**Kick-off: offset barrel smoker for restaurants**

Restaurants that smoke meat in their own yards want a charcoal and wood smoker that cooks for a whole evening's service. We will build an offset barrel smoker: fire in its own box at one end, food in a long chamber, chimney at the other end. Plan for 120 a year, built to order, at a works cost below €2,500.

**Cooking**
- 50 kg of food on at least 1.2 m² of grate, measured inside any frames. No coating may touch food.
- Steady heat anywhere from 100 to 150 °C, on up to 15 kg of fuel.
- A grate with its share of the food draws out at least 55% of its depth without tipping. The pull stays below 100 N all the way to its stop, also after washing, when nothing is oiled.

**Handling**
- One hand opens the chamber with at most 100 N. Whatever is opened stays open by itself.
- Surfaces that a gloved hand holds stay below 80 °C.
- Room in front for 30 kg of dishes and tools, and underneath for 30 kg of logs.
- Grease drains through standard G3/4 fittings.

**Site**
- It is wheeled out of a shed through a door 1.1 m wide and 2.5 m high, and parks in a bay 2.7 m long.
- One person moves it over level paving, pulling with up to 300 N.
- It stands upright on a 10° slope with everything open, and what is open stays open there too.
- Empty, it weighs at most 350 kg, for the delivery van's tail lift.

Processes and suppliers are open.

The designer's answer:

**Fitting the food into a 2.7 m bay**

The grate area and the bay settle the layout. On one level, with grates about 610 mm deep inside their frames, 1.2 m² needs 1.97 m of chamber. A firebox of 510, a smoke collector of 185 and grips of 180 bring that to 2.84 m, too long for the bay. So I use two tiers in a drum 1,500 long and 700 across, in two bays. The lower grates are 668 x 660 and the upper ones 668 x 510. Inside their frames the four give 1.32 m².

The tail lift sets the wall. The chamber's skin is 3.26 m², so going from 4 to 6 mm adds 3.26 x 0.002 x 7,850 = 51 kg. At 4 mm the whole smoker weighs 315 kg; at 6 mm it would pass 350. Stainless drums would resist rust better, but the cost aim rules them out. I take structural steel in stove paint, with the drums and doors bare inside. Grates and rails are bare oiled steel, since food lies there. Stainless goes to the shelves, the coil grips and the latch.

**Fire, smoke and draught**

The firebox is 560 across and holds 121 litres, 22% of the chamber's 561. It hangs low on the right end, so the two drums overlap in a throat of about 480 cm². A bent baffle over the throat turns the smoke down and shields the nearest food. At the far end a slot of 490 x 97 at the lower grate's height makes the smoke cross the food before it leaves. The collector's floor is flush with the slot's sill, so grease runs back into the chamber.

The chimney is a 120 tube, 1,310 long. With gas at 120 °C it draws (1.20 - 0.90) x 9.81 x 1.31 = 3.9 Pa. A longer one draws better, but the shed door is near: the damper's knob already stands 2,232 up. Few cooks reach that without climbing beside the hot chimney, so a rod with a coil grip must work it from chest height. Its bearings, and a place for the grip clear of the hot chimney, have to be worked out. Air enters through four vents of 164 cm² in all, behind a turning shutter. Shutter and damper are discs on a bolt, held by a spring washer, so they stay where they are set.

**Doors that stay up**

One door over both bays would be the simplest. But each half-length door already loads its hinge with about 26 Nm. The grip is 337 mm in front of the rod, so it lifts with 26 / 0.337 = 77 N. A full-length door would need some 150 N. So there are two.

The door plate's centre lies 195 in front of the rod and 226 below it. It must turn 139° before it stands over the rod. If I let it swing 145°, its grip ends straight above the rod, and the cook reaches 425 mm behind the shelf's front edge, over the hot opening, to close it. I stop it at 105°, which leaves the grip only about 50 mm behind the shelf's front edge, and add a counterweight on tails behind the hinge. A bar of 60 x 360 weighs 8 kg. With the door open it sits 400 behind the rod and gives 31 Nm against about 21 from the door. Shut, it stands almost above the rod and hardly changes the lift.

The price is a dropped door: about 23 J, and the tails must stop the weight. The arms are therefore S355, with a 100 mm radius at the tail's root. I estimate 280 MPa there, against a yield of 355. That is thin for 8 kg at head height, and the slam can crush a hand. Each door needs a hydraulic brake on its fall, then a drop test. The brake's size, and a place where the drum's heat doesn't spoil it, have to be worked out.

A border of 3 mm strips laps the shell by 14 and seals by the door's weight. The firebox lid needs no counterweight, as it can swing 152° and lie back.

The grips of the doors and the lid are wire coils that touch their bars only at the ends, and mica washers part the bars from their standoffs.

**Grates on rails**

Each grate slides on two 8 mm rails. Angle keepers hook under the rails against tipping, and guide bars meet a nose on the rails after 371 mm (lower) or 288 mm (upper). Rollers would pull more easily, but sixteen or more of them in grease and smoke cost money and jam. Plain steel alone rubs too hard once it is washed, so I take one on each of the eight rails. I keep the draw just above the 55% asked for, as a lower grate drawn further rubs harder. With the grate drawn 14 mm forward from home, the keepers stand under notches, and it lifts out for washing.

**Standing and rolling**

Loaded with food, fuel, logs and dishes it weighs 440 kg. I put about 60% of that on the firebox end, 1.3 kN a wheel. Two 410 mm wheels go there, on pipe legs splayed by 33°, and two braked 150 mm swivel casters at the chimney end. The shed door limits the width: the axles end 493 from the middle and the shelves 495.

The log rack has five 14 mm rods. If 20 kg bears on the middle of one, the stress is 200 x 1,289 / 4 / 269 = 240 MPa, so the rods are S355. The pull handle is a 16 mm bar. 300 N in the middle of its 172 mm slanting leg gives 300 x 172 / 4 / 402 = 32 MPa.

**Making 120 a year**

That number doesn't pay for press tools. Plates are laser cut, and rolled or bent where needed; bars, pipes and tubes are sawn; axles, hubs and nipples are turned. The door openings are cut in the flat sheet, so the drum must be trued after rolling. Casters, thermometers, mesh, the drain valve and fasteners are bought. The drain beside the fire gets an iron cap, because a valve's seats would not bear the heat.

The rails and nipples go into the open shell first, then the ends. Legs, axles, rack, firebox, collector and chimney follow. Lugs and stops are tacked on with the doors laid in place and the rods through, so the hinges line up. After blasting and painting come wheels, casters, drains, fire grate, lid and ash door. Each door's rod goes in from its own end, the left one 3 mm clear of the chimney. Shelves and grates are last.

**Against the brief**

- Grate area: met, 1.32 m².
- 50 kg of food: met. With its share on and fully drawn, a lower grate's side tubes see about 10 MPa.
- No coating on food: met. Tall food on an upper grate can touch a door, and would touch paint there, burnt in or not. So the doors and their ribs stay bare inside, like the drums.
- 100 to 150 °C: to be tested over a whole evening, on no more than 15 kg of fuel.
- Draw-out: met, 56% on both tiers.
- Pull below 100 N: **missed on dry rails**. By area, a lower grate's share is 14.3 kg of the food, and with it the grate weighs 199 N. Drawn 416, its centre would be 63 past the rail's end, and the keepers would hold 239 behind that end, with 52 N. Friction would act on 199 + 2 x 52 = 303 N, and take 136 N at 0.45 (dry). So it stops at 371, with its centre 18 past the end and the keepers 284 behind it, holding with 199 x 18 / 284 = 13 N. Friction then acts on 199 + 2 x 13 = 225 N: about 34 N at 0.15 (oiled), but 101 N at 0.45. A level pull at the loop, 50 above the rails, tips the grate further and makes that 101 / (1 - 2 x 0.45 x 50 / 284) = 120 N. Each lower rail needs a roller 30 behind its front end, where the closed grate already stands on it. At the stop the keepers then hold with 199 x 48 / 254 = 38 N and rub with 38 x 0.45 = 17 N. The dry pull is greatest at the start, when half the weight still rubs on the rails behind: 199 / 2 x 0.45 = 45 N, plus the rollers' drag, to be tested with soot and grease on them. A loaded upper grate weighs 155 N and keeps its centre over its rails: 155 x 0.45 = 70 N dry. But clean steel can start at 0.74 after washing, and then it takes 115 N. So each upper rail needs a roller too, 100 behind its front end, under the closed grate. At 0.74 the start then takes 57 N there and 74 N on the lower rails, to be tested too.
- Opening force: about 77 N by estimate, to be tested.
- Staying open: met by calculation for the doors and the lid. The door rests 22° past balance and the lid 17°, so both hold on the slope. **Missed for the ash door**: it turns on upright pins and nothing holds it open, so on a slope it can swing shut. A grate on oiled rails can slide there too, as friction of 0.15 alone holds it only to 8.5°, and less on rollers. Both need a catch that holds them open, and the grates' must hold them at home too. How these catch by themselves in soot and grease has to be worked out.
- Held surfaces below 80 °C: to be tested on the coil grips, where I expect about 70, and on the damper's knob, the pull handle and the drain valve's handle. **Missed at the grates**, whose loops and bars are as hot as the chamber. A loose hook with a coil grip must move them and free their catches, and its shape has to be worked out with theirs. The shield above each door grip gets far hotter and is no handhold.
- Shelves: met. All 30 kg at the front edge over one bracket gives about 84 MPa, against a yield of 235.
- Logs: met when they lie across two rods or more, as 15 kg on each gives 180 MPa. All 30 kg on the middle of a single rod would bring it to its yield point.
- Drains: met, two G3/4 nipples of 20 bore.
- Shed and bay: met, 990 wide with the doors shut, 2,232 high and 2,377 long.
- Moving by hand: the handle takes 300 N; the rolling force is to be tested.
- 10° slope: tips at about 21° by estimate, to be tested. Only the casters have brakes. With 40% of the weight on them they need a friction of tan 10° / 0.4 = 0.44, and more with the firebox downhill, which wet paving may not give. So the big wheels need chocks.
- Mass: met as drawn, 315 kg. The parts still to come must stay within the other 35 kg.
- Works cost: not costed. Painted steel and the absence of press tools serve it; the door brakes, rollers, catches, damper rod, grate hook and chocks add to it. The whole has to be costed against the €2,500 before release.

Three weak spots remain. The door arms have a modest margin when a door is dropped. The firebox hangs on a 4 mm end plate, which needs a load test. The large plates' cut edges must be dressed by hand.

**Slamming doors and sliding grates**

The model that follows doesn't have the door brakes, the rails' rollers, the damper's rod, the catches for the ash door and the grates, the grate hook or the chocks yet, and all of them hold up its release.

design.py (build123d, millimetres) builds the pieces and their assembly, and ends with product, the parts list, where each made piece names the folder of its shop programs. Its other words: bodies: what moves as one, the first standing still; joins: how the copies of a body hold; joints: a tree, each at 0 in the pose drawn; lifts_off: kept on by its weight, or free to be pulled out; stops: copies that meet at the end of a range; order: each copy with the way it comes from, and how far; show: about six seconds of the product at work; carries: the load of its use; yearly: how many are made in a year; spec: the ratings, loads, sizes and flows of such a product. Part 1 of 2:

FILE: design.py
"""Offset barrel smoker: a two-door chamber between a round firebox and a chimney, on wagon wheels and casters.

Angles round a drum run from its top toward the front. Plates lie in XY, and lengths of stock along Z.
"""
from collections import namedtuple
from math import asin, atan2, cos, degrees, hypot, radians, sin, sqrt, tan

from build123d import *


# Plate
SHEET, WALL, PLATE, HEAVY = 3, 4, 6, 8  # thicknesses
BEND_R = 4
M5_HOLE, M6_HOLE, M8_HOLE, M10_HOLE = 5.5, 6.6, 9, 11
WELD_FIT = 0.3  # play of a bar or spigot that is welded into a cut hole

# Chamber and firebox
LENGTH, RADIUS, AXIS_Z = 1500, 350, 875
FIRE_LENGTH, FIRE_RADIUS, FIRE_Z = 510, 280, 590
SEAM = -90  # the drums' welds lie at the back
END_X, BORE, BAY_X = LENGTH / 2, RADIUS - WALL, LENGTH / 4
FIRE_X, FIRE_END_X = END_X + FIRE_LENGTH / 2, END_X + FIRE_LENGTH
THROAT_LAND = 75  # the throat is the overlap of the two bores, less this land
BAFFLE_PATH, BAFFLE_WIDTH, BAFFLE_Z = [(0, 0), (-80, 0), (-190, -110)], 440, 803
PORT_SIZE, PORT_BORE, PORT_HOLE, PORT_ANGLE = (28, 24), 14, 16, 63  # passes meat probes and their plugs

# Doors and firebox lid: the drum, its opening, the hinge rod (y, z), the grip (radius, angle), where the arms end, the swing to the stops, the lugs' lean
Hatch = namedtuple("Hatch", "r width top sill hinge grip arm_end swing lean")
DOOR = Hatch(RADIUS, 680, 15, 97, (-70, 405), (413, 100), 44, 105, 20)
LID = Hatch(FIRE_RADIUS, 420, 8, 93, (-8, 335), (350, 98), 20, 152, 10)
GAP, LAP, STRIP, STRIP_STEP, STRIP_CORNER = 2, 14, 30, 3.5, 3
ROD_D, ROD_HOLE, EYE_R = 14, 14.5, 16
ROD_GROOVE = (12, 1.35)  # DIN 6799 size 12
HEEL, LID_STOP, DOOR_STOP = 40, (20, 40, 80), (55, 85, 105)  # behind the rod: where a stop's top begins and ends, and its foot
TAIL_PATH, TAIL_BEND = [(0, 0), (150, 0), (400, -125)], 150  # from the rod to an open door's counterweight, behind the drum
TAIL_ROOT = 100  # blends the tail into the arm's back, where it stops the counterweight of a dropped door
WEIGHT_D, WEIGHT_LENGTH, WEIGHT_EYE = 60, 360, 40  # 8 kg: an open door leans back on its stops, and one hand pulls it shut
DOOR_ARM_X, END_LUG_X, LID_ARM_X = 164, 245, 145
LUG_INSET, LUG_LEG = HEAVY + 0.5, 90
DOOR_CLIP_X, LID_CLIP_X = (x + HEAVY / 2 + 0.4 for x in (END_LUG_X, LID_ARM_X))
DOOR_ROD, LID_ROD = (-277, 256), (-156, 156)  # their ends; a door's rod reaches into the hinge box, and draws out past the chimney
BOLT_X, BOLT_ANGLES, STRAP_WIDTH, STRAP_END = 183, (20.5, 47.5), 30, 16
GAUGE_ANGLE, GAUGE_THREAD = 22.5, 16
RIVET_X, RIVET_ANGLES, RIVET_HOLE, BADGE_EDGE, BADGE_T = 25, (42, 50.5), 4.2, 10, 1
RIB_SIZE, RIB_LENGTH, RIB_ANGLE = (4, 12), 640, 79
LID_RIB, LID_RIB_ANGLES = 20, (10, 90)
BAR_D, BAR_LENGTH, BAR_TAP, STANDOFF_EYE, STANDOFF_ROOT = 12, 144, 12, 11, 12
HEAT_BREAK = (6.4, 18, 2)  # mica washers between bar and standoffs
HANDLE_SPAN = BAR_LENGTH + 2 * HEAT_BREAK[2]
COIL_WIRE, COIL_R, COIL_PITCH, COIL_TURNS = 4, 10.5, 9, 13  # of the turns that stand off the bar; the ends taper in one step
COIL_END_R = (BAR_D + COIL_WIRE + 0.1) / 2
SHIELD_HEIGHT, SHIELD_ANGLE = 45, 91

# Hinge box: it carries the inner ends of the doors' rods
BOX_PATH, BOX_TOP, BOX_RAKE = [(-100, -88), (-100, 26.5), (100, 26.5), (100, -88)], 425, 14
BOX_BACK = BOX_PATH[1][1] - SHEET / 2
POST, POST_BAR_D, POST_BAR_LENGTH, POST_BAR_Z = (40, 6, 75), 14, 110, (455, 476)
BOX_BAR_LENGTH, BOX_BAR_Z, BOX_BAR_TAP = 60, 402, 8.5

# Grates: the height of the rails, and the depth
Tier = namedtuple("Tier", "z depth")
LOWER, UPPER = Tier(847, 660), Tier(1030, 510)
RAIL_IN, RAIL_OUT, RAIL_RELIEF = 311, 361, 6  # edges, from the bay's middle; behind the door the front end is cut back
RAIL_NOSE, NOTCH_SPARE = (16, 24), 20  # the nose stops a grate; the notch lets its keeper up when it is pushed home
GRATE_WIDTH, TUBE, TUBE_WALL, TUBE_R, TUBE_VENT = 668, 25, 1.5, 2.5, 3
MESH_T, MESH_PITCH, MESH_HOLE, MESH_EDGE = 3, (28, 50.8), (24, 43.5), 2  # expanded metal; its sheared edge is drawn closed
KEEPER, KEEPER_LENGTH, KEEPER_PLAY, KEEPER_FROM = (20, 30, 3), 40, 1.5, 28  # hooks under the rail against tipping; from the grate's rear
GUIDE_LENGTH = 220  # runs ahead of the keeper, beside the rail, until it meets the nose; a shorter one lets a lower grate rub harder still
KEEPER_X, KEEPER_DROP = GRATE_WIDTH / 2 - TUBE - KEEPER[2], HEAVY + KEEPER_PLAY + KEEPER[2]
LOOP_WIRE, LOOP_PATH, LOOP_RADII = 6, [(-105, 0), (-80, 0), (0, 36), (80, 0), (105, 0)], (15, 150, 15)

# Shelves
SHELF_Z, SHELF_WIDTH, SHELF_DEPTH, SHELF_T, SHELF_LIP, SHELF_FRONT = 720, 710, 175, 1.5, 15, -495
ANGLE, BRACKET_X, BRACKET_END, BRACKET_TIP = (30, 30, 3), (-300, 0, 300), -480, 55  # brackets
STUD_D, STUD_HOLE, STUD_INSET, STUD_Y = 5, 6.5, 15, (-360, -450)

# Collector, chimney and damper
COLLECTOR_PATH, COLLECTOR_Z, COLLECTOR_HEIGHT = [(0, -260), (-182, -70), (-182, 70), (0, 260)], 782, 100
WING = (Vector(COLLECTOR_PATH[1]) - Vector(COLLECTOR_PATH[0])).normalized()  # along the front wall
COLLECTOR_X, SMOKE_SLOT = -END_X - SHEET / 2 * WING.Y, (490, 97)  # the slot's sill is flush with the floor, which drains and is scraped through it
CHIMNEY_X, CHIMNEY_D, CHIMNEY_WALL, CHIMNEY_LENGTH = -845, 120, 3, 1310
CHIMNEY_Z = COLLECTOR_Z + COLLECTOR_HEIGHT + PLATE
CAP_Z, CAP_PIVOT, EAR_R = CHIMNEY_Z + CHIMNEY_LENGTH, 82, 16  # pivot behind the chimney
KNOB_D, KNOB_HEAD, KNOB_NECK, KNOB_HEIGHT, KNOB_ROUND = 54, 12, 30, 30, 5
KNOB_SPIGOT, SPIGOT_LENGTH = 10, 3
PULL_D, PULL_R, PULL_ROOT, PULL_REACH, PULL_WING, PULL_RISE = 16, 26, (-310, 805), 145, 155, 45

# Ash door, latch, air shutter and fire grate, in the firebox's (y, z)
ASH_R, ASH_HALF, ASH_TOP = 253, 155, 125
ASH_HINGE, ASH_HINGE_Z, ASH_SWING = (22, 195), (-110, 90), 100
SHUTTER_Z, SHUTTER_R, VENTS, VENT_RADII, VENT_ANGLE, SHUTTER_GRIP = -130, 125, 4, (28, 112), 40, 80
LATCH_PIVOT, LATCH_NOSE, LATCH_WIDTH, LATCH_GRIP, LATCH_Y = (-110, 60), 85, 30, 180, -190  # the grip's weight holds the nose up in the keeper
LATCH_LIFT, LATCH_DROP, LATCH_PLAY, PEG_R, PEG_LENGTH = 22, 2, 0.8, 60, 12
PIVOT_GRIP, PIVOT_END, PIVOT_HEAD = 17, 4.5, (20, 3)  # hinge pins, as thick as the rods
WAVE_GAP, LATCH_GAP = 0.6, 1.8  # under the pivot bolts' heads, washer included
STEM_LENGTH, STEM_TURNS = 175, 10  # coil grips a hand long, which begin 60 from the hot door
FIRE_GRATE, FIRE_GRATE_Z, FIRE_SLOT, FIRE_PITCH, FIRE_SLOTS = (400, 510), 512, (140, 14), (28, 156), (13, 3)  # its bars run from ledge to ledge
LEDGE = (40, 8, 440)

# Legs, wheels and bottom rack
LEG_X, LEG_D, LEG_WALL = 692, 88.9, 3.2  # 3 inch pipe
SHORT_SPLAY, LONG_SPLAY = 33, 6
LEG_Y, LEG_Z = RADIUS * sin(radians(SHORT_SPLAY)), AXIS_Z - RADIUS * cos(radians(SHORT_SPLAY))
CASTER_HEIGHT, CASTER_R, CASTER_WIDTH, CASTER_TRAIL, CASTER_TURN, CASTER_HEAD = 190, 75, 50, 48, -15, 18
CASTER_PLATE, CASTER_HOLES = (102, 114, 5), (67, 92)  # the standard 4 x 4 1/2 inch top plate
FOOT_D = 142
FOOT_Z, TOE_Z = CASTER_HEIGHT + HEAVY, 255
FOOT_Y = LEG_Y + (LEG_Z - FOOT_Z) * tan(radians(LONG_SPLAY))
TOE_Y = LEG_Y + (LEG_Z - TOE_Z) * tan(radians(SHORT_SPLAY))
LONG_LEG, SHORT_LEG = hypot(FOOT_Y - LEG_Y, LEG_Z - FOOT_Z), hypot(TOE_Y - LEG_Y, LEG_Z - TOE_Z)
WHEEL_R, RIM_WIDTH, SPOKES, SPOKE_SIZE, SPOKE_PHASE = 205, 50, 8, (30, 6), 10
HUB_D, HUB_LENGTH, HUB_BORE, CHAMFER = 50, 60, 25, 1
SPOKE_LENGTH = WHEEL_R - PLATE - HUB_D / 2
AXLE_D, AXLE_LENGTH, COLLAR_D, COLLAR_LENGTH, AXLE_PIN, AXLE_PIN_D = 24.6, 76, 35, 14, 67.5, 6  # stub axles
CROSS, CROSS_LENGTHS, RACK_TOP = (30, 30, 3), (540, 790), 288
RACK_RODS, RACK_PITCH, RACK_D = 5, 130, 14
CROSS_X = LEG_X - LEG_D / 2
RACK_LENGTH = 2 * (CROSS_X - CROSS[2])

# Drains, one at each end: a valve at the cool one, an iron cap beside the fire
DRAIN_X, NIPPLE_LENGTH, NIPPLE_BORE, NIPPLE_HOLE = 580, 36, 20, 26.6
NIPPLE_D, NIPPLE_PITCH, NIPPLE_THREAD, NIPPLE_CHAMFER = 26.44, 1.814, 14, 1.2  # G3/4
VALVE_LENGTH, VALVE_GRIP, PIPE_CAP = 60, 11, (32, 18)
DRAIN_Z = AXIS_Z - BORE - NIPPLE_LENGTH
VALVE_Z = DRAIN_Z + VALVE_GRIP - VALVE_LENGTH / 2

UP = (Align.CENTER, Align.CENTER, Align.MIN)
DOWN = (Align.CENTER, Align.CENTER, Align.MAX)
SIDES = (-1, 1)


def polar(r, angle):
    return Vector(r, 0).rotate(Axis.Z, angle)


def rim(r, angle):
    """A point of a drum's section."""
    return polar(r, 90 + angle)


def span(length, r):
    """The angle of an arc."""
    return degrees(length / r)


def on_drum(x, r, angle):
    """A place on a drum, with Z pointing outward."""
    return Rot(angle, 0, 0) * Pos(x, 0, r)


def half_chord(r, offset):
    return sqrt(r**2 - offset**2)


def curved(width, r, thickness, start, end):
    """Plate rolled about X to the inside radius r."""
    with BuildPart() as part:
        with BuildSketch(Plane.XZ.rotated((start, 0, 0))):
            with Locations((0, r + thickness / 2)):
                Rectangle(width, thickness)
        revolve(axis=Axis.X, revolution_arc=end - start)
    return part.part


def window(hatch, grow):
    """Width, top and sill of a hatch's opening, grown all round."""
    return hatch.width + 2 * grow, hatch.top - span(grow, hatch.r), hatch.sill + span(grow, hatch.r)


def panel(hatch, grow, r, thickness):
    width, top, sill = window(hatch, grow)
    return curved(width, r, thickness, top, sill)


def folded(path, height):
    """Sheet bent along a centre line."""
    with BuildPart() as part:
        with BuildSketch():
            with BuildLine():
                FilletPolyline(*path, radius=BEND_R + SHEET / 2)
            trace(line_width=SHEET)
        extrude(amount=height, dir=(0, 0, 1))
    return part.part


def rod(d, length, align=Align.CENTER):
    with BuildPart() as part:
        Cylinder(d / 2, length, align=align)
    return part.part


def angle_bar(size, length, start=0, end=0):
    """Angle section with its corner on Z; its ends may be bevelled."""
    w, h, wall = size
    with BuildPart() as part:
        with BuildSketch():
            Polygon((0, 0), (w, 0), (w, wall), (wall, wall), (wall, h), (0, h), align=None)
        extrude(amount=length / 2 + h, both=True)
        split(bisect_by=Plane(Location((0, 0, -length / 2), (start, 0, 0))), keep=Keep.TOP)
        split(bisect_by=Plane(Location((0, 0, length / 2), (end, 0, 0))), keep=Keep.BOTTOM)
    return part.part


def swept(path, d):
    with BuildPart() as part:
        with BuildSketch(Plane(path @ 0, z_dir=path % 0)):
            Circle(d / 2)
        sweep(path=path)
    return part.part


# ---- Chamber and firebox
def make_chamber_shell():
    with BuildPart() as part:
        add(curved(LENGTH - 2 * WALL, BORE, WALL, SEAM, SEAM + 360))
        with Locations((-BAY_X, 0), (BAY_X, 0)):
            add(panel(DOOR, 0, BORE - 1, WALL + 2), mode=Mode.SUBTRACT)
        with Locations(*[on_drum(side * DRAIN_X, RADIUS, 180) for side in SIDES]):
            Hole(NIPPLE_HOLE / 2, 2 * WALL)
        with Locations(on_drum(0, RADIUS, PORT_ANGLE)):
            Hole(PORT_HOLE / 2, 2 * WALL)
    return part.part


def make_chimney_end():
    with BuildPart() as part:
        with BuildSketch():
            Circle(RADIUS)
            with Locations((0, COLLECTOR_Z + SMOKE_SLOT[1] / 2 - AXIS_Z)):
                RectangleRounded(*SMOKE_SLOT, WALL, mode=Mode.SUBTRACT)
        extrude(amount=WALL)
    return part.part


def make_throat_end():
    """Closes both drums."""
    with BuildPart() as part:
        with BuildSketch():
            Circle(RADIUS)
            with Locations((0, FIRE_Z - AXIS_Z)):
                Circle(FIRE_RADIUS)
        extrude(amount=WALL)
        with BuildSketch() as throat:
            Circle(BORE - THROAT_LAND)
            with Locations((0, FIRE_Z - AXIS_Z)):
                Circle(FIRE_RADIUS - WALL - THROAT_LAND, mode=Mode.INTERSECT)
            fillet([v for v in throat.vertices() if abs(v.X) > THROAT_LAND], 20)
        extrude(amount=WALL, mode=Mode.SUBTRACT)
    return part.part


def make_baffle():
    return folded(BAFFLE_PATH, BAFFLE_WIDTH)


def make_probe_port():
    with BuildPart() as part:
        with BuildSketch():
            RectangleRounded(*PORT_SIZE, 3)
            Circle(PORT_BORE / 2, mode=Mode.SUBTRACT)
        extrude(amount=PLATE)
    return part.part


def make_firebox_shell():
    with BuildPart() as part:
        add(curved(FIRE_LENGTH - WALL, FIRE_RADIUS - WALL, WALL, SEAM, SEAM + 360))
        add(panel(LID, 0, FIRE_RADIUS - WALL - 1, WALL + 2), mode=Mode.SUBTRACT)
    return part.part


def ash_outline(grow):
    with BuildSketch() as sketch:
        with Locations((0, ASH_TOP + grow)):
            Rectangle(2 * (ASH_HALF + grow), 2 * FIRE_RADIUS, align=(Align.CENTER, Align.MAX))
        Circle(ASH_R + grow, mode=Mode.INTERSECT)
        fillet(sketch.vertices(), 10 + grow)
    return sketch.sketch


def make_firebox_end():
    with BuildPart() as part:
        with BuildSketch():
            Circle(FIRE_RADIUS)
            add(ash_outline(0), mode=Mode.SUBTRACT)
        extrude(amount=WALL)
    return part.part


def make_grate_ledge():
    with BuildPart() as part:
        Box(*LEDGE)
    return part.part


def make_fire_grate():
    with BuildPart() as part:
        with BuildSketch():
            RectangleRounded(*FIRE_GRATE, 10)
            with GridLocations(*FIRE_PITCH, *FIRE_SLOTS):
                SlotOverall(*FIRE_SLOT, rotation=90, mode=Mode.SUBTRACT)
        extrude(amount=HEAVY)
    return part.part


def make_drain_nipple():
    with BuildPart() as part:
        Cylinder(NIPPLE_D / 2, NIPPLE_LENGTH, align=UP)
        chamfer(part.edges().sort_by(Axis.Z)[-1], NIPPLE_CHAMFER)
        Hole(NIPPLE_BORE / 2)
    return part.part


# ---- Doors and lid
def bolt_spots():
    return [(side * BOLT_X, angle) for side in SIDES for angle in BOLT_ANGLES]


def rivet_spots():
    return [(side * RIVET_X, angle) for side in SIDES for angle in RIVET_ANGLES]


def make_door_plate():
    with BuildPart() as part:
        add(panel(DOOR, -GAP, BORE, WALL))
        with Locations(*[on_drum(x, RADIUS, angle) for x, angle in [*bolt_spots(), (0, GAUGE_ANGLE)]]):
            Hole(M10_HOLE / 2, 2 * WALL)
        with Locations(*[on_drum(x, RADIUS, angle) for x, angle in rivet_spots()]):
            Hole(RIVET_HOLE / 2, 2 * WALL)
    return part.part


def make_lid_plate():
    return panel(LID, -GAP, FIRE_RADIUS - SHEET, SHEET)


def make_lid_rib():
    first, last = LID_RIB_ANGLES
    with BuildPart() as part:
        with BuildSketch():
            with BuildLine(mode=Mode.PRIVATE):
                middle = CenterArc((0, 0), FIRE_RADIUS - SHEET - LID_RIB / 2, 90 + first + span(LID_RIB, FIRE_RADIUS) / 2, last - first - span(LID_RIB, FIRE_RADIUS))
            SlotArc(middle, LID_RIB)
        extrude(amount=PLATE / 2, both=True)
    return part.part


def side_strip(hatch):
    """Four strips frame a door. They lap the shell, and seal metal to metal by the door's weight."""
    with BuildPart() as part:
        add(curved(STRIP, hatch.r, SHEET, *window(hatch, LAP)[1:]))
        fillet(part.edges().sort_by(SortBy.LENGTH)[:4], STRIP_CORNER)
    return part.part


def make_door_side_strip():
    return side_strip(DOOR)


def make_lid_side_strip():
    return side_strip(LID)


def edge_strip(hatch):
    with BuildPart() as part:
        Box(SHEET, STRIP, window(hatch, LAP - STRIP)[0])
    return part.part


def make_door_edge_strip():
    return edge_strip(DOOR)


def make_lid_edge_strip():
    return edge_strip(LID)


def make_door_rib():
    with BuildPart() as part:
        Box(*RIB_SIZE, RIB_LENGTH)
    return part.part


def make_hinge_strap():
    first, last = BOLT_ANGLES
    with BuildPart() as part:
        add(curved(STRAP_WIDTH, RADIUS, WALL, first - span(STRAP_END, RADIUS), last + span(STRAP_END, RADIUS)))
        with Locations(*[on_drum(0, RADIUS, angle) for angle in BOLT_ANGLES]):
            Hole(M10_HOLE / 2, 2 * WALL)
    return part.part


def make_badge_plate():
    first, last = RIVET_ANGLES
    with BuildPart() as part:
        add(curved(2 * (RIVET_X + BADGE_EDGE), RADIUS, BADGE_T, first - span(BADGE_EDGE, RADIUS), last + span(BADGE_EDGE, RADIUS)))
        with Locations(*[on_drum(x, RADIUS, angle) for x, angle in rivet_spots()]):
            Hole(RIVET_HOLE / 2, SHEET)
    return part.part


def arm(hatch):
    """Stands on the door and steps over its strip; its heel points backward when the door is open."""
    r, hinge = hatch.r, Vector(hatch.hinge)
    edge, step = window(hatch, LAP - 1)[1], window(hatch, LAP - STRIP - 1)[1]
    with BuildPart() as part:
        with BuildSketch():
            with BuildLine():
                Polyline(rim(r + STRIP_STEP, edge), hinge + polar(EYE_R, -20), hinge, hinge + polar(HEEL, hatch.swing), rim(r + 8, hatch.arm_end), rim(r, hatch.arm_end))
                RadiusArc(rim(r, hatch.arm_end), rim(r, step), r)
                Line(rim(r, step), rim(r + STRIP_STEP, step))
                RadiusArc(rim(r + STRIP_STEP, step), rim(r + STRIP_STEP, edge), r + STRIP_STEP)
            make_face()
            with Locations(hinge):
                Circle(EYE_R)
                Circle(ROD_HOLE / 2, mode=Mode.SUBTRACT)
        extrude(amount=HEAVY / 2, both=True)
    return part.part


def tail_points():
    """The line of an arm's tail, with the door shut."""
    return [Vector(DOOR.hinge) + Vector(point).rotate(Axis.Z, DOOR.swing) for point in TAIL_PATH]


def make_door_arm():
    """Its tail carries the counterweight, and lands on the stop 30 clear of the drum."""
    with BuildPart() as part:
        add(arm(DOOR))
        with BuildSketch():
            with BuildLine():
                FilletPolyline(*tail_points(), radius=TAIL_BEND)
            trace(line_width=2 * EYE_R)
            with Locations(tail_points()[-1]):
                Circle(WEIGHT_EYE)
                Circle((WEIGHT_D + WELD_FIT) / 2, mode=Mode.SUBTRACT)
            with Locations(DOOR.hinge):
                Circle(ROD_HOLE / 2, mode=Mode.SUBTRACT)
        extrude(amount=HEAVY / 2, both=True)
        fillet(part.edges().filter_by(Axis.Z).sort_by_distance(Vector(DOOR.hinge) + polar(HEEL, DOOR.swing))[0], TAIL_ROOT)
    return part.part


def make_counterweight():
    return rod(WEIGHT_D, WEIGHT_LENGTH)


def make_lid_arm():
    return arm(LID)


def lug(hatch):
    hinge = Vector(hatch.hinge)
    with BuildPart() as part:
        with BuildSketch():
            with BuildLine():
                eye = CenterArc(hinge, EYE_R, 30, 150 + hatch.lean)
                Polyline(eye @ 1, eye @ 1 + (eye % 1) * LUG_LEG, eye @ 0 - (eye % 0) * LUG_LEG, eye @ 0)
            make_face()
            Circle(hatch.r, mode=Mode.SUBTRACT)
            with Locations(hinge):
                Circle(ROD_HOLE / 2, mode=Mode.SUBTRACT)
        extrude(amount=HEAVY / 2, both=True)
    return part.part

def make_door_lug():
    return lug(DOOR)


def make_lid_lug():
    return lug(LID)


def stop(hatch, size, drop):
    """Its top lies that far below the rod's axis."""
    start, end, foot = size
    with BuildPart() as part:
        with BuildSketch():
            with Locations(hatch.hinge):
                Polygon((start, -drop), (start, -LUG_LEG), (foot, -LUG_LEG), (end, -drop), align=None)
            Circle(hatch.r, mode=Mode.SUBTRACT)
        extrude(amount=HEAVY / 2, both=True)
    return part.part


def make_door_stop():
    return stop(DOOR, DOOR_STOP, EYE_R)


def make_lid_stop():
    return stop(LID, LID_STOP, 0)


def hinge_rod(ends, clips):
    with BuildPart() as part:
        with Locations((0, 0, ends[0])):
            Cylinder(ROD_D / 2, ends[1] - ends[0], align=UP)
        chamfer(part.edges().filter_by(GeomType.CIRCLE), CHAMFER)
        with BuildSketch(Plane.XY.offset(clips), Plane.XY.offset(-clips - ROD_GROOVE[1])):
            Circle(ROD_D)
            Circle(ROD_GROOVE[0] / 2, mode=Mode.SUBTRACT)
        extrude(amount=ROD_GROOVE[1], mode=Mode.SUBTRACT)
    return part.part


def make_door_rod():
    return hinge_rod(DOOR_ROD, DOOR_CLIP_X)


def make_lid_rod():
    return hinge_rod(LID_ROD, LID_CLIP_X)

def standoff(hatch):
    r, grip, root = hatch.r, rim(*hatch.grip), hatch.sill - STANDOFF_ROOT
    edge, step = window(hatch, LAP - 1)[2], window(hatch, LAP - STRIP - 1)[2]
    crest = grip + rim(STANDOFF_EYE, hatch.grip[1])
    with BuildPart() as part:
        with BuildSketch():
            with BuildLine():
                Polyline(rim(r + STRIP_STEP, edge), grip + rim(STANDOFF_EYE, 205), crest)
                TangentArc(crest, rim(r + 6, root), tangent=polar(1, hatch.grip[1]))
                Line(rim(r + 6, root), rim(r, root))
                RadiusArc(rim(r, root), rim(r, step), -r)
                Line(rim(r, step), rim(r + STRIP_STEP, step))
                RadiusArc(rim(r + STRIP_STEP, step), rim(r + STRIP_STEP, edge), -r - STRIP_STEP)
            make_face()
            with Locations(grip):
                Circle(STANDOFF_EYE)
                Circle(M6_HOLE / 2, mode=Mode.SUBTRACT)
        extrude(amount=PLATE / 2, both=True)
    return part.part


def make_door_standoff():
    return standoff(DOOR)


def make_lid_standoff():
    return standoff(LID)


def make_handle_shield():
    """Stands on the door between the standoffs. It is as hot as the door, and is no grip."""
    with BuildPart() as part:
        Box(HANDLE_SPAN, SHIELD_HEIGHT, SHEET)
    return part.part


def make_handle_bar():
    with BuildPart() as part:
        Cylinder(BAR_D / 2, BAR_LENGTH)
        with Locations(*part.faces().filter_by(Plane.XY)):
            Hole(3, BAR_TAP)  # M6
    return part.part


def coil_bends(turns):
    """Angle, radius and pitch of each stretch of a coil, all at one slope."""
    end = [(360, COIL_END_R), (180, (COIL_END_R + COIL_R) / 2)]
    return [(angle, r, COIL_PITCH * r / COIL_R) for angle, r in [*end, (360 * turns, COIL_R), *end[::-1]]]


def coil_length(turns):
    return sum(pitch * angle / 360 for angle, _, pitch in coil_bends(turns))


def coil(turns):
    """Only its end turns touch the bar; air keeps the others cool."""
    at, turned, stretches = Vector(COIL_END_R, 0), 0, []
    for angle, r, pitch in coil_bends(turns):
        stretches.append(Pos(at - polar(r, turned)) * Rot(0, 0, turned) * Helix(pitch, pitch * angle / 360, r))
        at, turned = stretches[-1] @ 1, turned + angle
    with BuildPart() as part:
        with BuildSketch(Plane(stretches[0] @ 0, z_dir=stretches[0] % 0)):
            Circle(COIL_WIRE / 2)
        sweep(path=Wire(stretches), is_frenet=True)
    return part.part


def make_handle_coil():
    return coil(COIL_TURNS)


# ---- Hinge box
def cheek_cuts():
    """What is cut from a cheek, in (y, z): the drum, the rod's seat, and a rake that clears the shut door."""
    with BuildSketch() as sketch:
        Circle(RADIUS)
        with Locations(DOOR.hinge):
            Circle(ROD_HOLE / 2)
        with Locations(Location((BOX_PATH[0][1], BOX_TOP), BOX_RAKE)):
            Rectangle(BOX_TOP / 4, BOX_TOP / 2, align=Align.MAX)
    return sketch.sketch


def make_hinge_box():
    with BuildPart() as part:
        with Locations((0, 0, BOX_TOP - 100)):
            add(folded(BOX_PATH, 100))
        with BuildSketch(Plane.YZ):
            add(cheek_cuts())
        extrude(amount=BAY_X, both=True, mode=Mode.SUBTRACT)
        with Locations(Location((0, BOX_BACK, BOX_BAR_Z), (90, 0, 0))):
            Hole(M5_HOLE / 2, 2 * SHEET)
    return part.part


def make_box_post():
    with BuildPart() as part:
        Box(*POST, align=UP)
    return part.part


def make_post_bar():
    return rod(POST_BAR_D, POST_BAR_LENGTH)


def make_box_bar():
    with BuildPart() as part:
        Cylinder(POST_BAR_D / 2, BOX_BAR_LENGTH)
        with Locations(Location((0, POST_BAR_D / 2, 0), (-90, 0, 0))):
            Hole(2.5, BOX_BAR_TAP)  # M5
    return part.part


# ---- Grates and shelves
def rail_end(tier):
    """Where a rail meets the bore."""
    return half_chord(BORE, max(abs(tier.z - z - AXIS_Z) for z in (0, HEAVY)))


def grate_rear(tier):
    """Pushed home against the rear wall."""
    return half_chord(BORE - TUBE_R, max(abs(tier.z + z - AXIS_Z) for z in (TUBE_R, TUBE - TUBE_R))) + TUBE_R


def grate_travel(tier):
    return grate_rear(tier) - KEEPER_FROM - KEEPER_LENGTH - GUIDE_LENGTH + rail_end(tier) - RAIL_RELIEF - RAIL_NOSE[1]


def rail(tier):
    """Flat, so that it serves both sides, and leaves the smoke slot open. X runs from the bay's middle."""
    end, land, tip = rail_end(tier), DOOR.width / 2 + SHEET, RAIL_IN - RAIL_NOSE[0]
    front, keeper, notch = RAIL_RELIEF - end, grate_rear(tier) - KEEPER_FROM, KEEPER_X + KEEPER[0] + SHEET
    nose, rear, lead = front + RAIL_NOSE[1], keeper + SHEET, keeper - KEEPER_LENGTH - NOTCH_SPARE
    with BuildPart() as part:
        with BuildSketch() as sketch:
            Polygon((RAIL_OUT, -end), (RAIL_OUT, end), (RAIL_IN, end), (RAIL_IN, rear), (notch, rear), (notch, lead), (RAIL_IN, lead - NOTCH_SPARE),
                    (RAIL_IN, nose), (tip, nose), (tip, front), (land, front), (land, -end), align=None)
            fillet(sketch.vertices().group_by(Axis.X)[0], RAIL_RELIEF)
        extrude(amount=HEAVY / 2, both=True)
    return part.part


def make_lower_rail():
    return rail(LOWER)


def make_upper_rail():
    return rail(UPPER)


def frame_tube(length):
    """Mitred; the length is that of the outer face."""
    with BuildPart() as part:
        with BuildSketch():
            RectangleRounded(TUBE, TUBE, TUBE_R)
            offset(amount=-TUBE_WALL, mode=Mode.SUBTRACT)
        extrude(amount=length / 2, both=True)
        for side in SIDES:
            split(bisect_by=Plane((0, 0, side * (length - TUBE) / 2), z_dir=(1, 0, -side)))
    return part.part


def make_grate_bar():
    with BuildPart() as part:
        add(frame_tube(GRATE_WIDTH))
        with Locations(Location((0, -TUBE / 2, 0), (90, 0, 0))):
            Hole(TUBE_VENT / 2, 2 * TUBE_WALL)  # vents the frame during welding, and is then welded shut
    return part.part


def make_lower_grate_side():
    return frame_tube(LOWER.depth)


def make_upper_grate_side():
    return frame_tube(UPPER.depth)


def mesh_layout(tier):
    """The mesh's size, and the columns and rows of its two staggered grids."""
    size = GRATE_WIDTH - 2 * TUBE, tier.depth - 2 * TUBE
    columns, rows = (int((s - 2 * MESH_EDGE - hole) // pitch) + 1 for s, hole, pitch in zip(size, MESH_HOLE, MESH_PITCH))
    return size, [(columns, rows), (columns - 1, rows - 1)]


def mesh(tier):
    size, grids = mesh_layout(tier)
    w, h = MESH_HOLE
    with BuildPart() as part:
        with BuildSketch():
            Rectangle(*size)
            for grid in grids:
                with GridLocations(*MESH_PITCH, *grid):
                    Polygon((w / 2, 0), (0, h / 2), (-w / 2, 0), (0, -h / 2), mode=Mode.SUBTRACT)
        extrude(amount=MESH_T)
    return part.part


def make_lower_mesh():
    return mesh(LOWER)


def make_upper_mesh():
    return mesh(UPPER)


def make_grate_keeper():
    return angle_bar(KEEPER, KEEPER_LENGTH)


def make_grate_guide():
    with BuildPart() as part:
        Box(KEEPER[2], KEEPER[1], GUIDE_LENGTH, align=(Align.MIN, Align.MIN, Align.CENTER))
    return part.part


def make_pull_loop():
    return swept(FilletPolyline(*LOOP_PATH, radius=LOOP_RADII), LOOP_WIRE)


def stud_spots():
    return [(x, y) for x in BRACKET_X for y in STUD_Y]


def make_shelf():
    """Its top at z = 0, its front lip at y = 0."""
    bend = 2 * SHELF_T
    with BuildPart() as part:
        with Locations((0, SHELF_DEPTH / 2)):
            Box(SHELF_WIDTH, SHELF_DEPTH, SHELF_LIP, align=DOWN)
        with Locations((0, SHELF_DEPTH / 2 + SHELF_T, -SHELF_T)):
            Box(SHELF_WIDTH - 2 * SHELF_T, SHELF_DEPTH, SHELF_LIP, align=DOWN, mode=Mode.SUBTRACT)
        with Locations(*[(side * SHELF_WIDTH / 2, 0) for side in SIDES]):
            Box(2 * (bend + SHELF_T), 2 * (bend + SHELF_T), 2 * SHELF_LIP, mode=Mode.SUBTRACT)  # corner reliefs
        for z, radius in (0, bend), (-SHELF_T, SHELF_T):
            fillet([e for e in part.edges() if abs(e.center().Z - z) < 0.01 and e.length > SHELF_LIP and e.center().Y < SHELF_DEPTH - 1], radius)
        with Locations(*[(x, y - SHELF_FRONT) for x, y in stud_spots()]):
            Hole(STUD_D / 2)
    return part.part


def bracket_cut():
    """Length and root bevel of a shelf bracket, whose flange butts on the shell."""
    drop = AXIS_Z - SHELF_Z + SHELF_T + ANGLE[2]
    slope = drop / half_chord(RADIUS, drop)
    return -BRACKET_END - half_chord(RADIUS, drop) - ANGLE[2] * slope, degrees(atan2(slope, 1))


def bracket_holes():
    return [(STUD_INSET, 0, y - BRACKET_END - bracket_cut()[0] / 2) for y in STUD_Y]


def make_shelf_bracket():
    length, bevel = bracket_cut()
    with BuildPart() as part:
        add(angle_bar(ANGLE, length, BRACKET_TIP, bevel))
        with Locations(*[Location(spot, (90, 0, 0)) for spot in bracket_holes()]):
            Hole(STUD_HOLE / 2, ANGLE[1])
    return part.part


# ---- Collector, chimney, damper and pull handle
def pull_path():
    """From the chamber's end round to the middle of its slot in the collector's wall."""
    y, z = PULL_ROOT
    slot = Vector(COLLECTOR_X, COLLECTOR_PATH[0][1], z + PULL_RISE) + WING * PULL_WING
    return [Vector(-END_X, y, z), Vector(-END_X - PULL_REACH, y, z), slot]


def pull_slot():
    """Length, width and slope of the slot that takes the slanting bar."""
    _, corner, slot = pull_path()
    way = (slot - corner).normalized()
    lean = asin(hypot(way.dot(WING), way.Z))
    return PULL_D / cos(lean) + SHEET * tan(lean) + WELD_FIT, PULL_D + WELD_FIT, degrees(atan2(way.Z, way.dot(WING)))


def make_collector_wall():
    with BuildPart() as part:
        add(folded(COLLECTOR_PATH, COLLECTOR_HEIGHT))
        with BuildSketch(Plane(pull_path()[-1] - Vector(COLLECTOR_X, 0, COLLECTOR_Z), WING, WING.cross(Vector(0, 0, 1)))):
            SlotOverall(*pull_slot())
        extrude(amount=SHEET, both=True, mode=Mode.SUBTRACT)
    return part.part


def collector_plate(thickness):
    with BuildPart() as part:
        with BuildSketch() as sketch:
            Polygon(*COLLECTOR_PATH[::-1], align=None)
            offset(amount=SHEET / 2, kind=Kind.INTERSECTION)
            fillet(sketch.vertices().group_by(Axis.X)[0], BEND_R + SHEET)
            split(bisect_by=Plane.YZ.offset(-END_X - COLLECTOR_X), keep=Keep.BOTTOM)
        extrude(amount=thickness, dir=(0, 0, 1))
    return part.part


def make_collector_floor():
    return collector_plate(SHEET)


def make_collector_top():
    with BuildPart() as part:
        add(collector_plate(PLATE))
        with Locations((CHIMNEY_X - COLLECTOR_X, 0)):
            Hole(CHIMNEY_D / 2 - CHIMNEY_WALL)
    return part.part


def make_chimney():
    with BuildPart() as part:
        Cylinder(CHIMNEY_D / 2, CHIMNEY_LENGTH, align=UP)
        Hole(CHIMNEY_D / 2 - CHIMNEY_WALL)
    return part.part


def make_damper_tab():
    with BuildPart() as part:
        with BuildSketch():
            SlotCenterToCenter(2 * CAP_PIVOT, 2 * EAR_R, rotation=90)
            split(bisect_by=Plane.XZ, keep=Keep.BOTTOM)
            Circle(CHIMNEY_D / 2, mode=Mode.SUBTRACT)
            with Locations((0, CAP_PIVOT)):
                Circle(4, mode=Mode.SUBTRACT)  # M8
        extrude(amount=HEAVY)
    return part.part


def make_damper_cap():
    with BuildPart() as part:
        with BuildSketch():
            Circle(CHIMNEY_D / 2)
            SlotCenterPoint((0, CAP_PIVOT / 2), (0, CAP_PIVOT), 2 * EAR_R)
            Circle((KNOB_SPIGOT + WELD_FIT) / 2, mode=Mode.SUBTRACT)
            with Locations((0, CAP_PIVOT)):
                Circle(M8_HOLE / 2, mode=Mode.SUBTRACT)
        extrude(amount=WALL)
    return part.part


def make_knob():
    with BuildPart() as part:
        with Locations((0, 0, KNOB_HEIGHT)):
            Cylinder(KNOB_D / 2, KNOB_HEAD, align=DOWN)
        fillet(part.edges().filter_by(GeomType.CIRCLE), KNOB_ROUND)
        Cylinder(KNOB_NECK / 2, KNOB_HEIGHT - KNOB_HEAD, align=UP)
        Cylinder(KNOB_SPIGOT / 2, SPIGOT_LENGTH, align=DOWN)
    return part.part


def pull_points():
    """The bar's corners, from its root; it ends just inside the collector."""
    root, corner, slot = pull_path()
    return [Vector(), corner - root, slot - root + (slot - corner).normalized() * PULL_D]


def make_pull_handle():
    return swept(FilletPolyline(*pull_points(), radius=PULL_R), PULL_D)


# ---- Ash door
def vents():
    inner, outer = VENT_RADII
    with BuildSketch() as sketch:
        with PolarLocations(0, VENTS):
            Polygon((0, 0), polar(2 * outer, -VENT_ANGLE / 2), polar(2 * outer, VENT_ANGLE / 2), align=None)
        Circle(inner, mode=Mode.SUBTRACT)
        Circle(outer, mode=Mode.INTERSECT)
        fillet(sketch.vertices(), 4)
    return sketch.sketch


def latch_stops():
    """Where the pegs stand that the lever meets, raised and dropped."""
    return [Vector(LATCH_PIVOT) + Vector(PEG_R, side * (LATCH_WIDTH + BAR_D) / 2).rotate(Axis.Z, angle) for side, angle in ((1, LATCH_LIFT), (-1, -LATCH_DROP))]


def make_latch_stop():
    return rod(BAR_D, PEG_LENGTH, UP)


def make_grip_stem():
    return rod(BAR_D, STEM_LENGTH, UP)


def make_grip_coil():
    return coil(STEM_TURNS)


def make_ash_door():
    with BuildPart() as part:
        with BuildSketch():
            add(ash_outline(LAP))
            with Locations((0, SHUTTER_Z)):
                add(vents(), mode=Mode.SUBTRACT)
            with Locations((0, SHUTTER_Z), LATCH_PIVOT):
                Circle(4, mode=Mode.SUBTRACT)  # M8
            with Locations(*latch_stops()):
                Circle((BAR_D + WELD_FIT) / 2, mode=Mode.SUBTRACT)
        extrude(amount=WALL)
    return part.part


def make_air_shutter():
    with BuildPart() as part:
        with BuildSketch():
            Circle(SHUTTER_R)
            add(vents(), mode=Mode.SUBTRACT)
            Circle(M8_HOLE / 2, mode=Mode.SUBTRACT)
            with Locations(polar(SHUTTER_GRIP, 180 / VENTS)):
                Circle((BAR_D + WELD_FIT) / 2, mode=Mode.SUBTRACT)
        extrude(amount=WALL)
    return part.part


def make_latch_lever():
    with BuildPart() as part:
        with BuildSketch():
            SlotCenterPoint(((LATCH_GRIP - LATCH_NOSE) / 2, 0), (LATCH_GRIP, 0), LATCH_WIDTH)
            Circle(M8_HOLE / 2, mode=Mode.SUBTRACT)
            with Locations((LATCH_GRIP, 0)):
                Circle((BAR_D + WELD_FIT) / 2, mode=Mode.SUBTRACT)
        extrude(amount=PLATE)
    return part.part


def make_latch_keeper():
    """A ramp draws the lever's nose, and with it the door, into a slot; the nose lands on the slot's end, and cannot wedge."""
    slot = WALL + PLATE + LATCH_PLAY
    with BuildPart() as part:
        with BuildSketch() as sketch:
            Polygon((0, -20), (26, -12), (26, 24), (slot + 5, 24), (slot, 10), (slot, 0), (0, 0), align=None)
            fillet(sketch.vertices().filter_by(lambda v: v.X > slot and v.Y), 3)
        extrude(amount=PLATE / 2, both=True)
    return part.part


def make_ash_hinge_lug():
    with BuildPart() as part:
        with BuildSketch():
            Polygon((-ASH_HINGE[0], -20), polar(EYE_R, -70), polar(EYE_R, 70), (-ASH_HINGE[0], 20), align=None)
            Circle(EYE_R)
            Circle(ROD_HOLE / 2, mode=Mode.SUBTRACT)
        extrude(amount=HEAVY)
    return part.part


def make_ash_hinge_leaf():
    """Its round heel meets the firebox's end when the door is open."""
    foot, heel = WALL - ASH_HINGE[0], Vector(8 - ASH_HINGE[0], 24).rotate(Axis.Z, -ASH_SWING)
    with BuildPart() as part:
        with BuildSketch():
            Polygon((foot, -28), (foot, -66), (foot + 8, -66), polar(EYE_R, -15), polar(EYE_R, 160), align=None)
            Circle(EYE_R)
            SlotCenterPoint(heel / 2, heel, 16)
            Circle(ROD_HOLE / 2, mode=Mode.SUBTRACT)
        extrude(amount=HEAVY)
    return part.part


def make_pivot_pin():
    with BuildPart() as part:
        Cylinder(PIVOT_HEAD[0] / 2, PIVOT_HEAD[1], align=DOWN)
        Cylinder(ROD_D / 2, PIVOT_GRIP + PIVOT_END, align=UP)
        chamfer(part.edges().sort_by(Axis.Z)[-1], CHAMFER / 2)
        with BuildSketch(Plane.XY.offset(PIVOT_GRIP)):
            Circle(ROD_D)
            Circle(ROD_GROOVE[0] / 2, mode=Mode.SUBTRACT)
        extrude(amount=ROD_GROOVE[1], mode=Mode.SUBTRACT)
    return part.part


# ---- Legs, rack and wheels
def cope_centre(splay):
    """The chamber's axis (y, z), seen from the top of a leg."""
    return rim(RADIUS, splay - SHORT_SPLAY)


def leg(length, splay, foot):
    """Pipe, coped to the chamber and cut off at the foot's angle."""
    with BuildPart() as part:
        with BuildSketch(Plane.XY.offset(LEG_D)):
            Circle(LEG_D / 2)
            Circle(LEG_D / 2 - LEG_WALL, mode=Mode.SUBTRACT)
        extrude(amount=-length - 2 * LEG_D)
        split(bisect_by=Plane(Location((0, 0, -length), (foot, 0, 0))))
        with BuildSketch(Plane.YZ):
            with Locations(cope_centre(splay)):
                Circle(RADIUS)
        extrude(amount=LEG_D, both=True, mode=Mode.SUBTRACT)
    return part.part


def make_long_leg():
    return leg(LONG_LEG, LONG_SPLAY, LONG_SPLAY)


def make_short_leg():
    return leg(SHORT_LEG, SHORT_SPLAY, SHORT_SPLAY - 90)


def make_foot_plate():
    with BuildPart() as part:
        with BuildSketch():
            Circle(FOOT_D / 2)
            Circle(M8_HOLE / 2, mode=Mode.SUBTRACT)  # vent
            with GridLocations(*CASTER_HOLES, 2, 2):
                Circle(M10_HOLE / 2, mode=Mode.SUBTRACT)
        extrude(amount=HEAVY)
    return part.part


def make_axle_plate():
    with BuildPart() as part:
        with BuildSketch():
            Ellipse(LEG_D / 2, LEG_D / 2 / sin(radians(SHORT_SPLAY)))
            Circle(M8_HOLE / 2, mode=Mode.SUBTRACT)  # vent
            with Locations((0, WHEEL_R - TOE_Z)):
                Circle((COLLAR_D + WELD_FIT) / 2, mode=Mode.SUBTRACT)
        extrude(amount=HEAVY)
    return part.part


def make_stub_axle():
    with BuildPart() as part:
        Cylinder(COLLAR_D / 2, COLLAR_LENGTH, align=DOWN)
        Cylinder(AXLE_D / 2, AXLE_LENGTH, align=UP)
        chamfer(part.edges().sort_by(Axis.Z)[-1], CHAMFER)
        with Locations(Location((0, 0, AXLE_PIN), (0, 90, 0))):
            Hole(AXLE_PIN_D / 2, AXLE_D)
    return part.part


def make_short_cross_member():
    return angle_bar(CROSS, CROSS_LENGTHS[0])


def make_long_cross_member():
    return angle_bar(CROSS, CROSS_LENGTHS[1])


def make_rack_rod():
    return rod(RACK_D, RACK_LENGTH)


def make_wheel_rim():
    return curved(RIM_WIDTH, WHEEL_R - PLATE, PLATE, 0, 360)


def make_spoke():
    with BuildPart() as part:
        Box(*SPOKE_SIZE, SPOKE_LENGTH)
    return part.part

def make_hub():
    with BuildPart() as part:
        Cylinder(HUB_D / 2, HUB_LENGTH, align=UP)
        chamfer(part.edges().filter_by(GeomType.CIRCLE), CHAMFER)
        Hole(HUB_BORE / 2)
    return part.part


# ---- Bought parts
def make_caster_plate():
    with BuildPart() as part:
        with BuildSketch(Plane.XY.offset(CASTER_HEIGHT)):
            RectangleRounded(*CASTER_PLATE[:2], 12)
            with GridLocations(*CASTER_HOLES, 2, 2):
                Circle(M10_HOLE / 2, mode=Mode.SUBTRACT)
        extrude(amount=-CASTER_PLATE[2])
        with Locations((0, 0, CASTER_HEIGHT)):
            Cylinder(38, CASTER_HEAD, align=DOWN)  # race
            Cylinder(8, CASTER_HEAD + 10, align=DOWN)  # kingpin
        with Locations((0, 0, CASTER_HEIGHT - CASTER_HEAD - 8)):
            Cylinder(14, 4, align=DOWN)
    return part.part

def make_caster_fork():
    crown, axle = CASTER_HEIGHT - CASTER_HEAD, Vector(-CASTER_TRAIL, CASTER_R)
    with BuildPart() as part:
        with BuildSketch(Plane.YZ) as cheek:
            Polygon((-38, crown), axle + Vector(-18, -14), axle + Vector(12, -14), (38, crown - 30), (38, crown), align=None)
            fillet(cheek.vertices().group_by(Axis.Y)[0], 12)
        extrude(amount=33, both=True)
        with Locations((0, 0, crown - 8)):
            Box(58, 4 * CASTER_R, crown, align=DOWN, mode=Mode.SUBTRACT)
        Hole(8.1)
        with BuildSketch(Plane.YZ.offset(33)):
            with Locations(axle + Vector(22, 26)):
                SlotOverall(90, 16, rotation=50)
        extrude(amount=4)
        with Locations((44, axle.X + 40, axle.Y + 50)):
            Box(16, 24, 10)
        with BuildSketch(Plane.YZ):
            with Locations(axle):
                Circle(6)
        extrude(amount=33, both=True)
        with BuildSketch(Plane.YZ.offset(33), Plane.YZ.offset(-43)):
            with Locations(axle):
                RegularPolygon(10, 6)
        extrude(amount=10)
    return part.part


def make_caster_wheel():
    with BuildPart() as part:
        Cylinder(CASTER_R, CASTER_WIDTH)
        fillet(part.edges().filter_by(GeomType.CIRCLE), 12)
        with Locations(*[(0, 0, side * CASTER_WIDTH / 2) for side in SIDES]):
            Cylinder(CASTER_R - 22, 20, mode=Mode.SUBTRACT)
        Cylinder(18, 57)
        Hole(6.1)
    return part.part


def make_valve_body():
    with BuildPart() as part:
        with BuildSketch():
            RegularPolygon(16, 6, major_radius=False)
        extrude(amount=VALVE_LENGTH / 2, both=True)
        Cylinder(20, 32)
        Cylinder(10, 28, rotation=(90, 0, 0), align=UP)
        Hole(NIPPLE_BORE / 2)
        Sphere(16, mode=Mode.SUBTRACT)
        Cylinder(5.05, 28, rotation=(90, 0, 0), align=UP, mode=Mode.SUBTRACT)
        with Locations((0, 0, VALVE_LENGTH / 2)):
            Cylinder(NIPPLE_D / 2, VALVE_GRIP + 2, align=DOWN, mode=Mode.SUBTRACT)  # G3/4
    return part.part


def make_valve_ball():
    """With its stem and butterfly handle, shut."""
    with BuildPart() as part:
        Sphere(15.95)
        Cylinder(5, 30, rotation=(90, 0, 0), align=UP)
        Cylinder(NIPPLE_BORE / 2, 40, rotation=(0, 90, 0), mode=Mode.SUBTRACT)
        with BuildSketch(Plane.XZ.offset(28.2)):
            SlotOverall(76, 10)
            Circle(10)
        extrude(amount=14)
    return part.part


def make_drain_cap():
    flats, height = PIPE_CAP
    with BuildPart() as part:
        with BuildSketch():
            RegularPolygon(flats / 2, 6, major_radius=False)
        extrude(amount=-height)
        Hole(NIPPLE_D / 2, VALVE_GRIP)  # G3/4
    return part.part


def make_probe_plug():
    """Slit from the side for the probes' leads; its shank is squeezed in the port."""
    with BuildPart() as part:
        Cylinder(9, 4, align=UP)
        Cylinder(PORT_BORE / 2 + 0.2, PLATE, align=DOWN)
        Box(0.5, PORT_BORE, 3 * PLATE, align=(Align.CENTER, Align.MAX, Align.CENTER), mode=Mode.SUBTRACT)
    return part.part


def make_thermometer():  # dial
    with BuildPart() as part:
        Cylinder(10, 12, align=UP)
        Cylinder(5, GAUGE_THREAD, align=DOWN)  # M10
        Cylinder(2, 45, align=DOWN)
        with Locations((0, 0, 12)):
            Cylinder(38, 14, align=UP)
        with Locations((0, 0, 26)):
            Cylinder(34, 2, align=DOWN, mode=Mode.SUBTRACT)
        with BuildSketch(Plane.XY.offset(24)):
            Polygon((-3, -8), (3, -8), (0, 30), align=None, rotation=120)
        extrude(amount=1)
    return part.part


def screw(d, length, head_d, head_h, hexagon=False):
    """Hexagon bolt, or button head with a socket."""
    with BuildPart() as part:
        with BuildSketch():
            RegularPolygon(head_d / 2, 6, major_radius=False) if hexagon else Circle(head_d / 2)
        extrude(amount=head_h)
        if not hexagon:
            fillet(part.edges().sort_by(Axis.Z)[-1], head_h - 1)
            with BuildSketch(Plane.XY.offset(head_h)):
                RegularPolygon(0.3 * d, 6, major_radius=False)
            extrude(amount=-head_h / 2, mode=Mode.SUBTRACT)
        Cylinder(d / 2, length, align=DOWN)
    return part.part


def nut(d, flats, height):
    with BuildPart() as part:
        with BuildSketch():
            RegularPolygon(flats / 2, 6, major_radius=False)
            Circle(d / 2, mode=Mode.SUBTRACT)
        extrude(amount=height)
    return part.part


def washer(bore, d, thickness):
    with BuildPart() as part:
        Cylinder(d / 2, thickness, align=UP)
        Hole(bore / 2)
    return part.part


def make_e_clip():
    groove, d, thickness = ROD_GROOVE[0], 23, 1.3
    with BuildPart() as part:
        add(washer(groove, d, thickness))
        with Locations((d / 2, 0)):
            Box(d, 0.85 * groove, 2 * thickness, mode=Mode.SUBTRACT)
    return part.part


def make_rivet():
    with BuildPart() as part:
        Cylinder(3.5, 2.4, align=UP)
        fillet(part.edges().sort_by(Axis.Z)[-1], 2.3)
        mirror(about=Plane.XY.offset(-(WALL + BADGE_T) / 2))
        Cylinder(2, WALL + BADGE_T, align=DOWN)
    return part.part


# ---- Places
FLIP, HALF_TURN = Rot(180, 0, 0), Rot(0, 0, 180)
ALONG_X, ALONG_Y = Rot(0, 90, 0), Rot(-90, 0, 0)  # lay Z along X or Y
ACROSS = Plane.YZ.location  # stands a plate across the drums
CHAMBER, FIREBOX = Pos(0, 0, AXIS_Z), Pos(FIRE_X - WALL / 2, 0, FIRE_Z)
BAYS = [Pos(side * BAY_X, 0, AXIS_Z) for side in SIDES]
DOORS = [bay * Pos(0, *DOOR.hinge) * Rot(-DOOR.swing, 0, 0) * Pos(0, *DOOR.hinge).inverse() for bay in BAYS]
HANDLES = [at * on_drum(0, *hatch.grip) * ALONG_X for at, hatch in zip([*DOORS, FIREBOX], (DOOR, DOOR, LID))]
RODS = [at * Pos(0, *hatch.hinge) * ALONG_X for at, hatch in zip([*BAYS, FIREBOX], (DOOR, DOOR, LID))]
BOX_BAR = CHAMBER * Pos(0, BOX_BACK - POST_BAR_D / 2, BOX_BAR_Z) * ALONG_X
BOTH_SIDES = [Rot(), HALF_TURN]
AXLES = [Pos(LEG_X, 0, WHEEL_R) * turn * Pos(0, -TOE_Y - COLLAR_LENGTH) * Rot(90, 0, 0) for turn in BOTH_SIDES]
WHEELS = [axle * Pos(0, 0, HUB_LENGTH / 2) * Rot(0, 0, SPOKE_PHASE) * ALONG_X for axle in AXLES]
FEET = [Pos(-LEG_X, side * FOOT_Y) for side in SIDES]
FORKS = [foot * Rot(0, 0, CASTER_TURN) for foot in FEET]
CASTERS = [fork * Pos(0, -CASTER_TRAIL, CASTER_R) * ALONG_X for fork in FORKS]
CASTER_SPOTS = [at.position for at in GridLocations(*CASTER_HOLES, 2, 2)]
FOOT_BOLTS = [foot * Pos(spot) * Rot(0, 0, degrees(atan2(spot.Y, spot.X)) + 30) for foot in FEET for spot in CASTER_SPOTS]
ASH = Pos(FIRE_END_X, 0, FIRE_Z) * ACROSS
ASH_HINGES = [Pos(FIRE_END_X + ASH_HINGE[0], ASH_HINGE[1], FIRE_Z + z) for z in ASH_HINGE_Z]
SHUTTER, LATCH = ASH * Pos(0, SHUTTER_Z, WALL), ASH * Pos(*LATCH_PIVOT, WALL)
CAP = Pos(CHIMNEY_X, 0, CAP_Z)
DAMPER = CAP * Pos(0, CAP_PIVOT)
STEMS = [LATCH * Pos(LATCH_GRIP, 0, PLATE - SPIGOT_LENGTH), SHUTTER * Pos(polar(SHUTTER_GRIP, 180 / VENTS)) * Pos(0, 0, WALL - SPIGOT_LENGTH)]
PIVOTS = [at * Pos(0, 0, HEAVY) * FLIP for at in ASH_HINGES]
HANDLE_ENDS = [at * turn * Pos(0, 0, HANDLE_SPAN / 2 + PLATE) for at in HANDLES for turn in (FLIP, Rot())]
PORT = CHAMBER * on_drum(0, RADIUS, PORT_ANGLE)
STUDS = [Pos(side * BAY_X + x, y, SHELF_Z) * FLIP for side in SIDES for x, y in stud_spots()]
LEDGE_Z = FIRE_GRATE_Z - FIRE_Z - LEDGE[1] / 2
LEDGE_Y = half_chord(FIRE_RADIUS - WALL, LEDGE_Z - LEDGE[1] / 2) - LEDGE[0] / 2
VALVE_AT, DRAIN_CAP = Pos(-DRAIN_X, 0, VALVE_Z), Pos(DRAIN_X, 0, DRAIN_Z + VALVE_GRIP)


def side_strip_places(hatch):
    return [Pos(side * window(hatch, LAP - STRIP / 2)[0] / 2, 0) for side in SIDES]


def edge_strip_places(hatch):
    return [on_drum(0, hatch.r + SHEET / 2, angle) * ALONG_X for angle in window(hatch, LAP - STRIP / 2)[1:]]


def grate_places(tier):
    return [Pos(side * BAY_X, grate_rear(tier) - tier.depth / 2, tier.z) for side in SIDES]


def rail_places(tier):
    return [Pos(side * BAY_X, 0, tier.z - HEAVY / 2) * Rot(0, turn, 0) for side in SIDES for turn in (180, 0)]


def frame_places(tier, turn, size):
    return [at * Rot(0, 0, turn + half) * Pos((TUBE - size) / 2, 0, TUBE / 2) * ALONG_Y * HALF_TURN for at in grate_places(tier) for half in (0, 180)]


def under_grates(start, length):
    """Bars on the inner faces of each grate's sides, which begin that far from its rear."""
    return [at * Pos(0, tier.depth / 2 - start - length / 2, -KEEPER_DROP) * turn * Pos(KEEPER_X, 0) * Rot(90, 0, 0)
            for tier in (LOWER, UPPER) for at in grate_places(tier) for turn in BOTH_SIDES]


if __name__ == "__main__":
    def many(piece, places):
        return [place * piece for place in places]
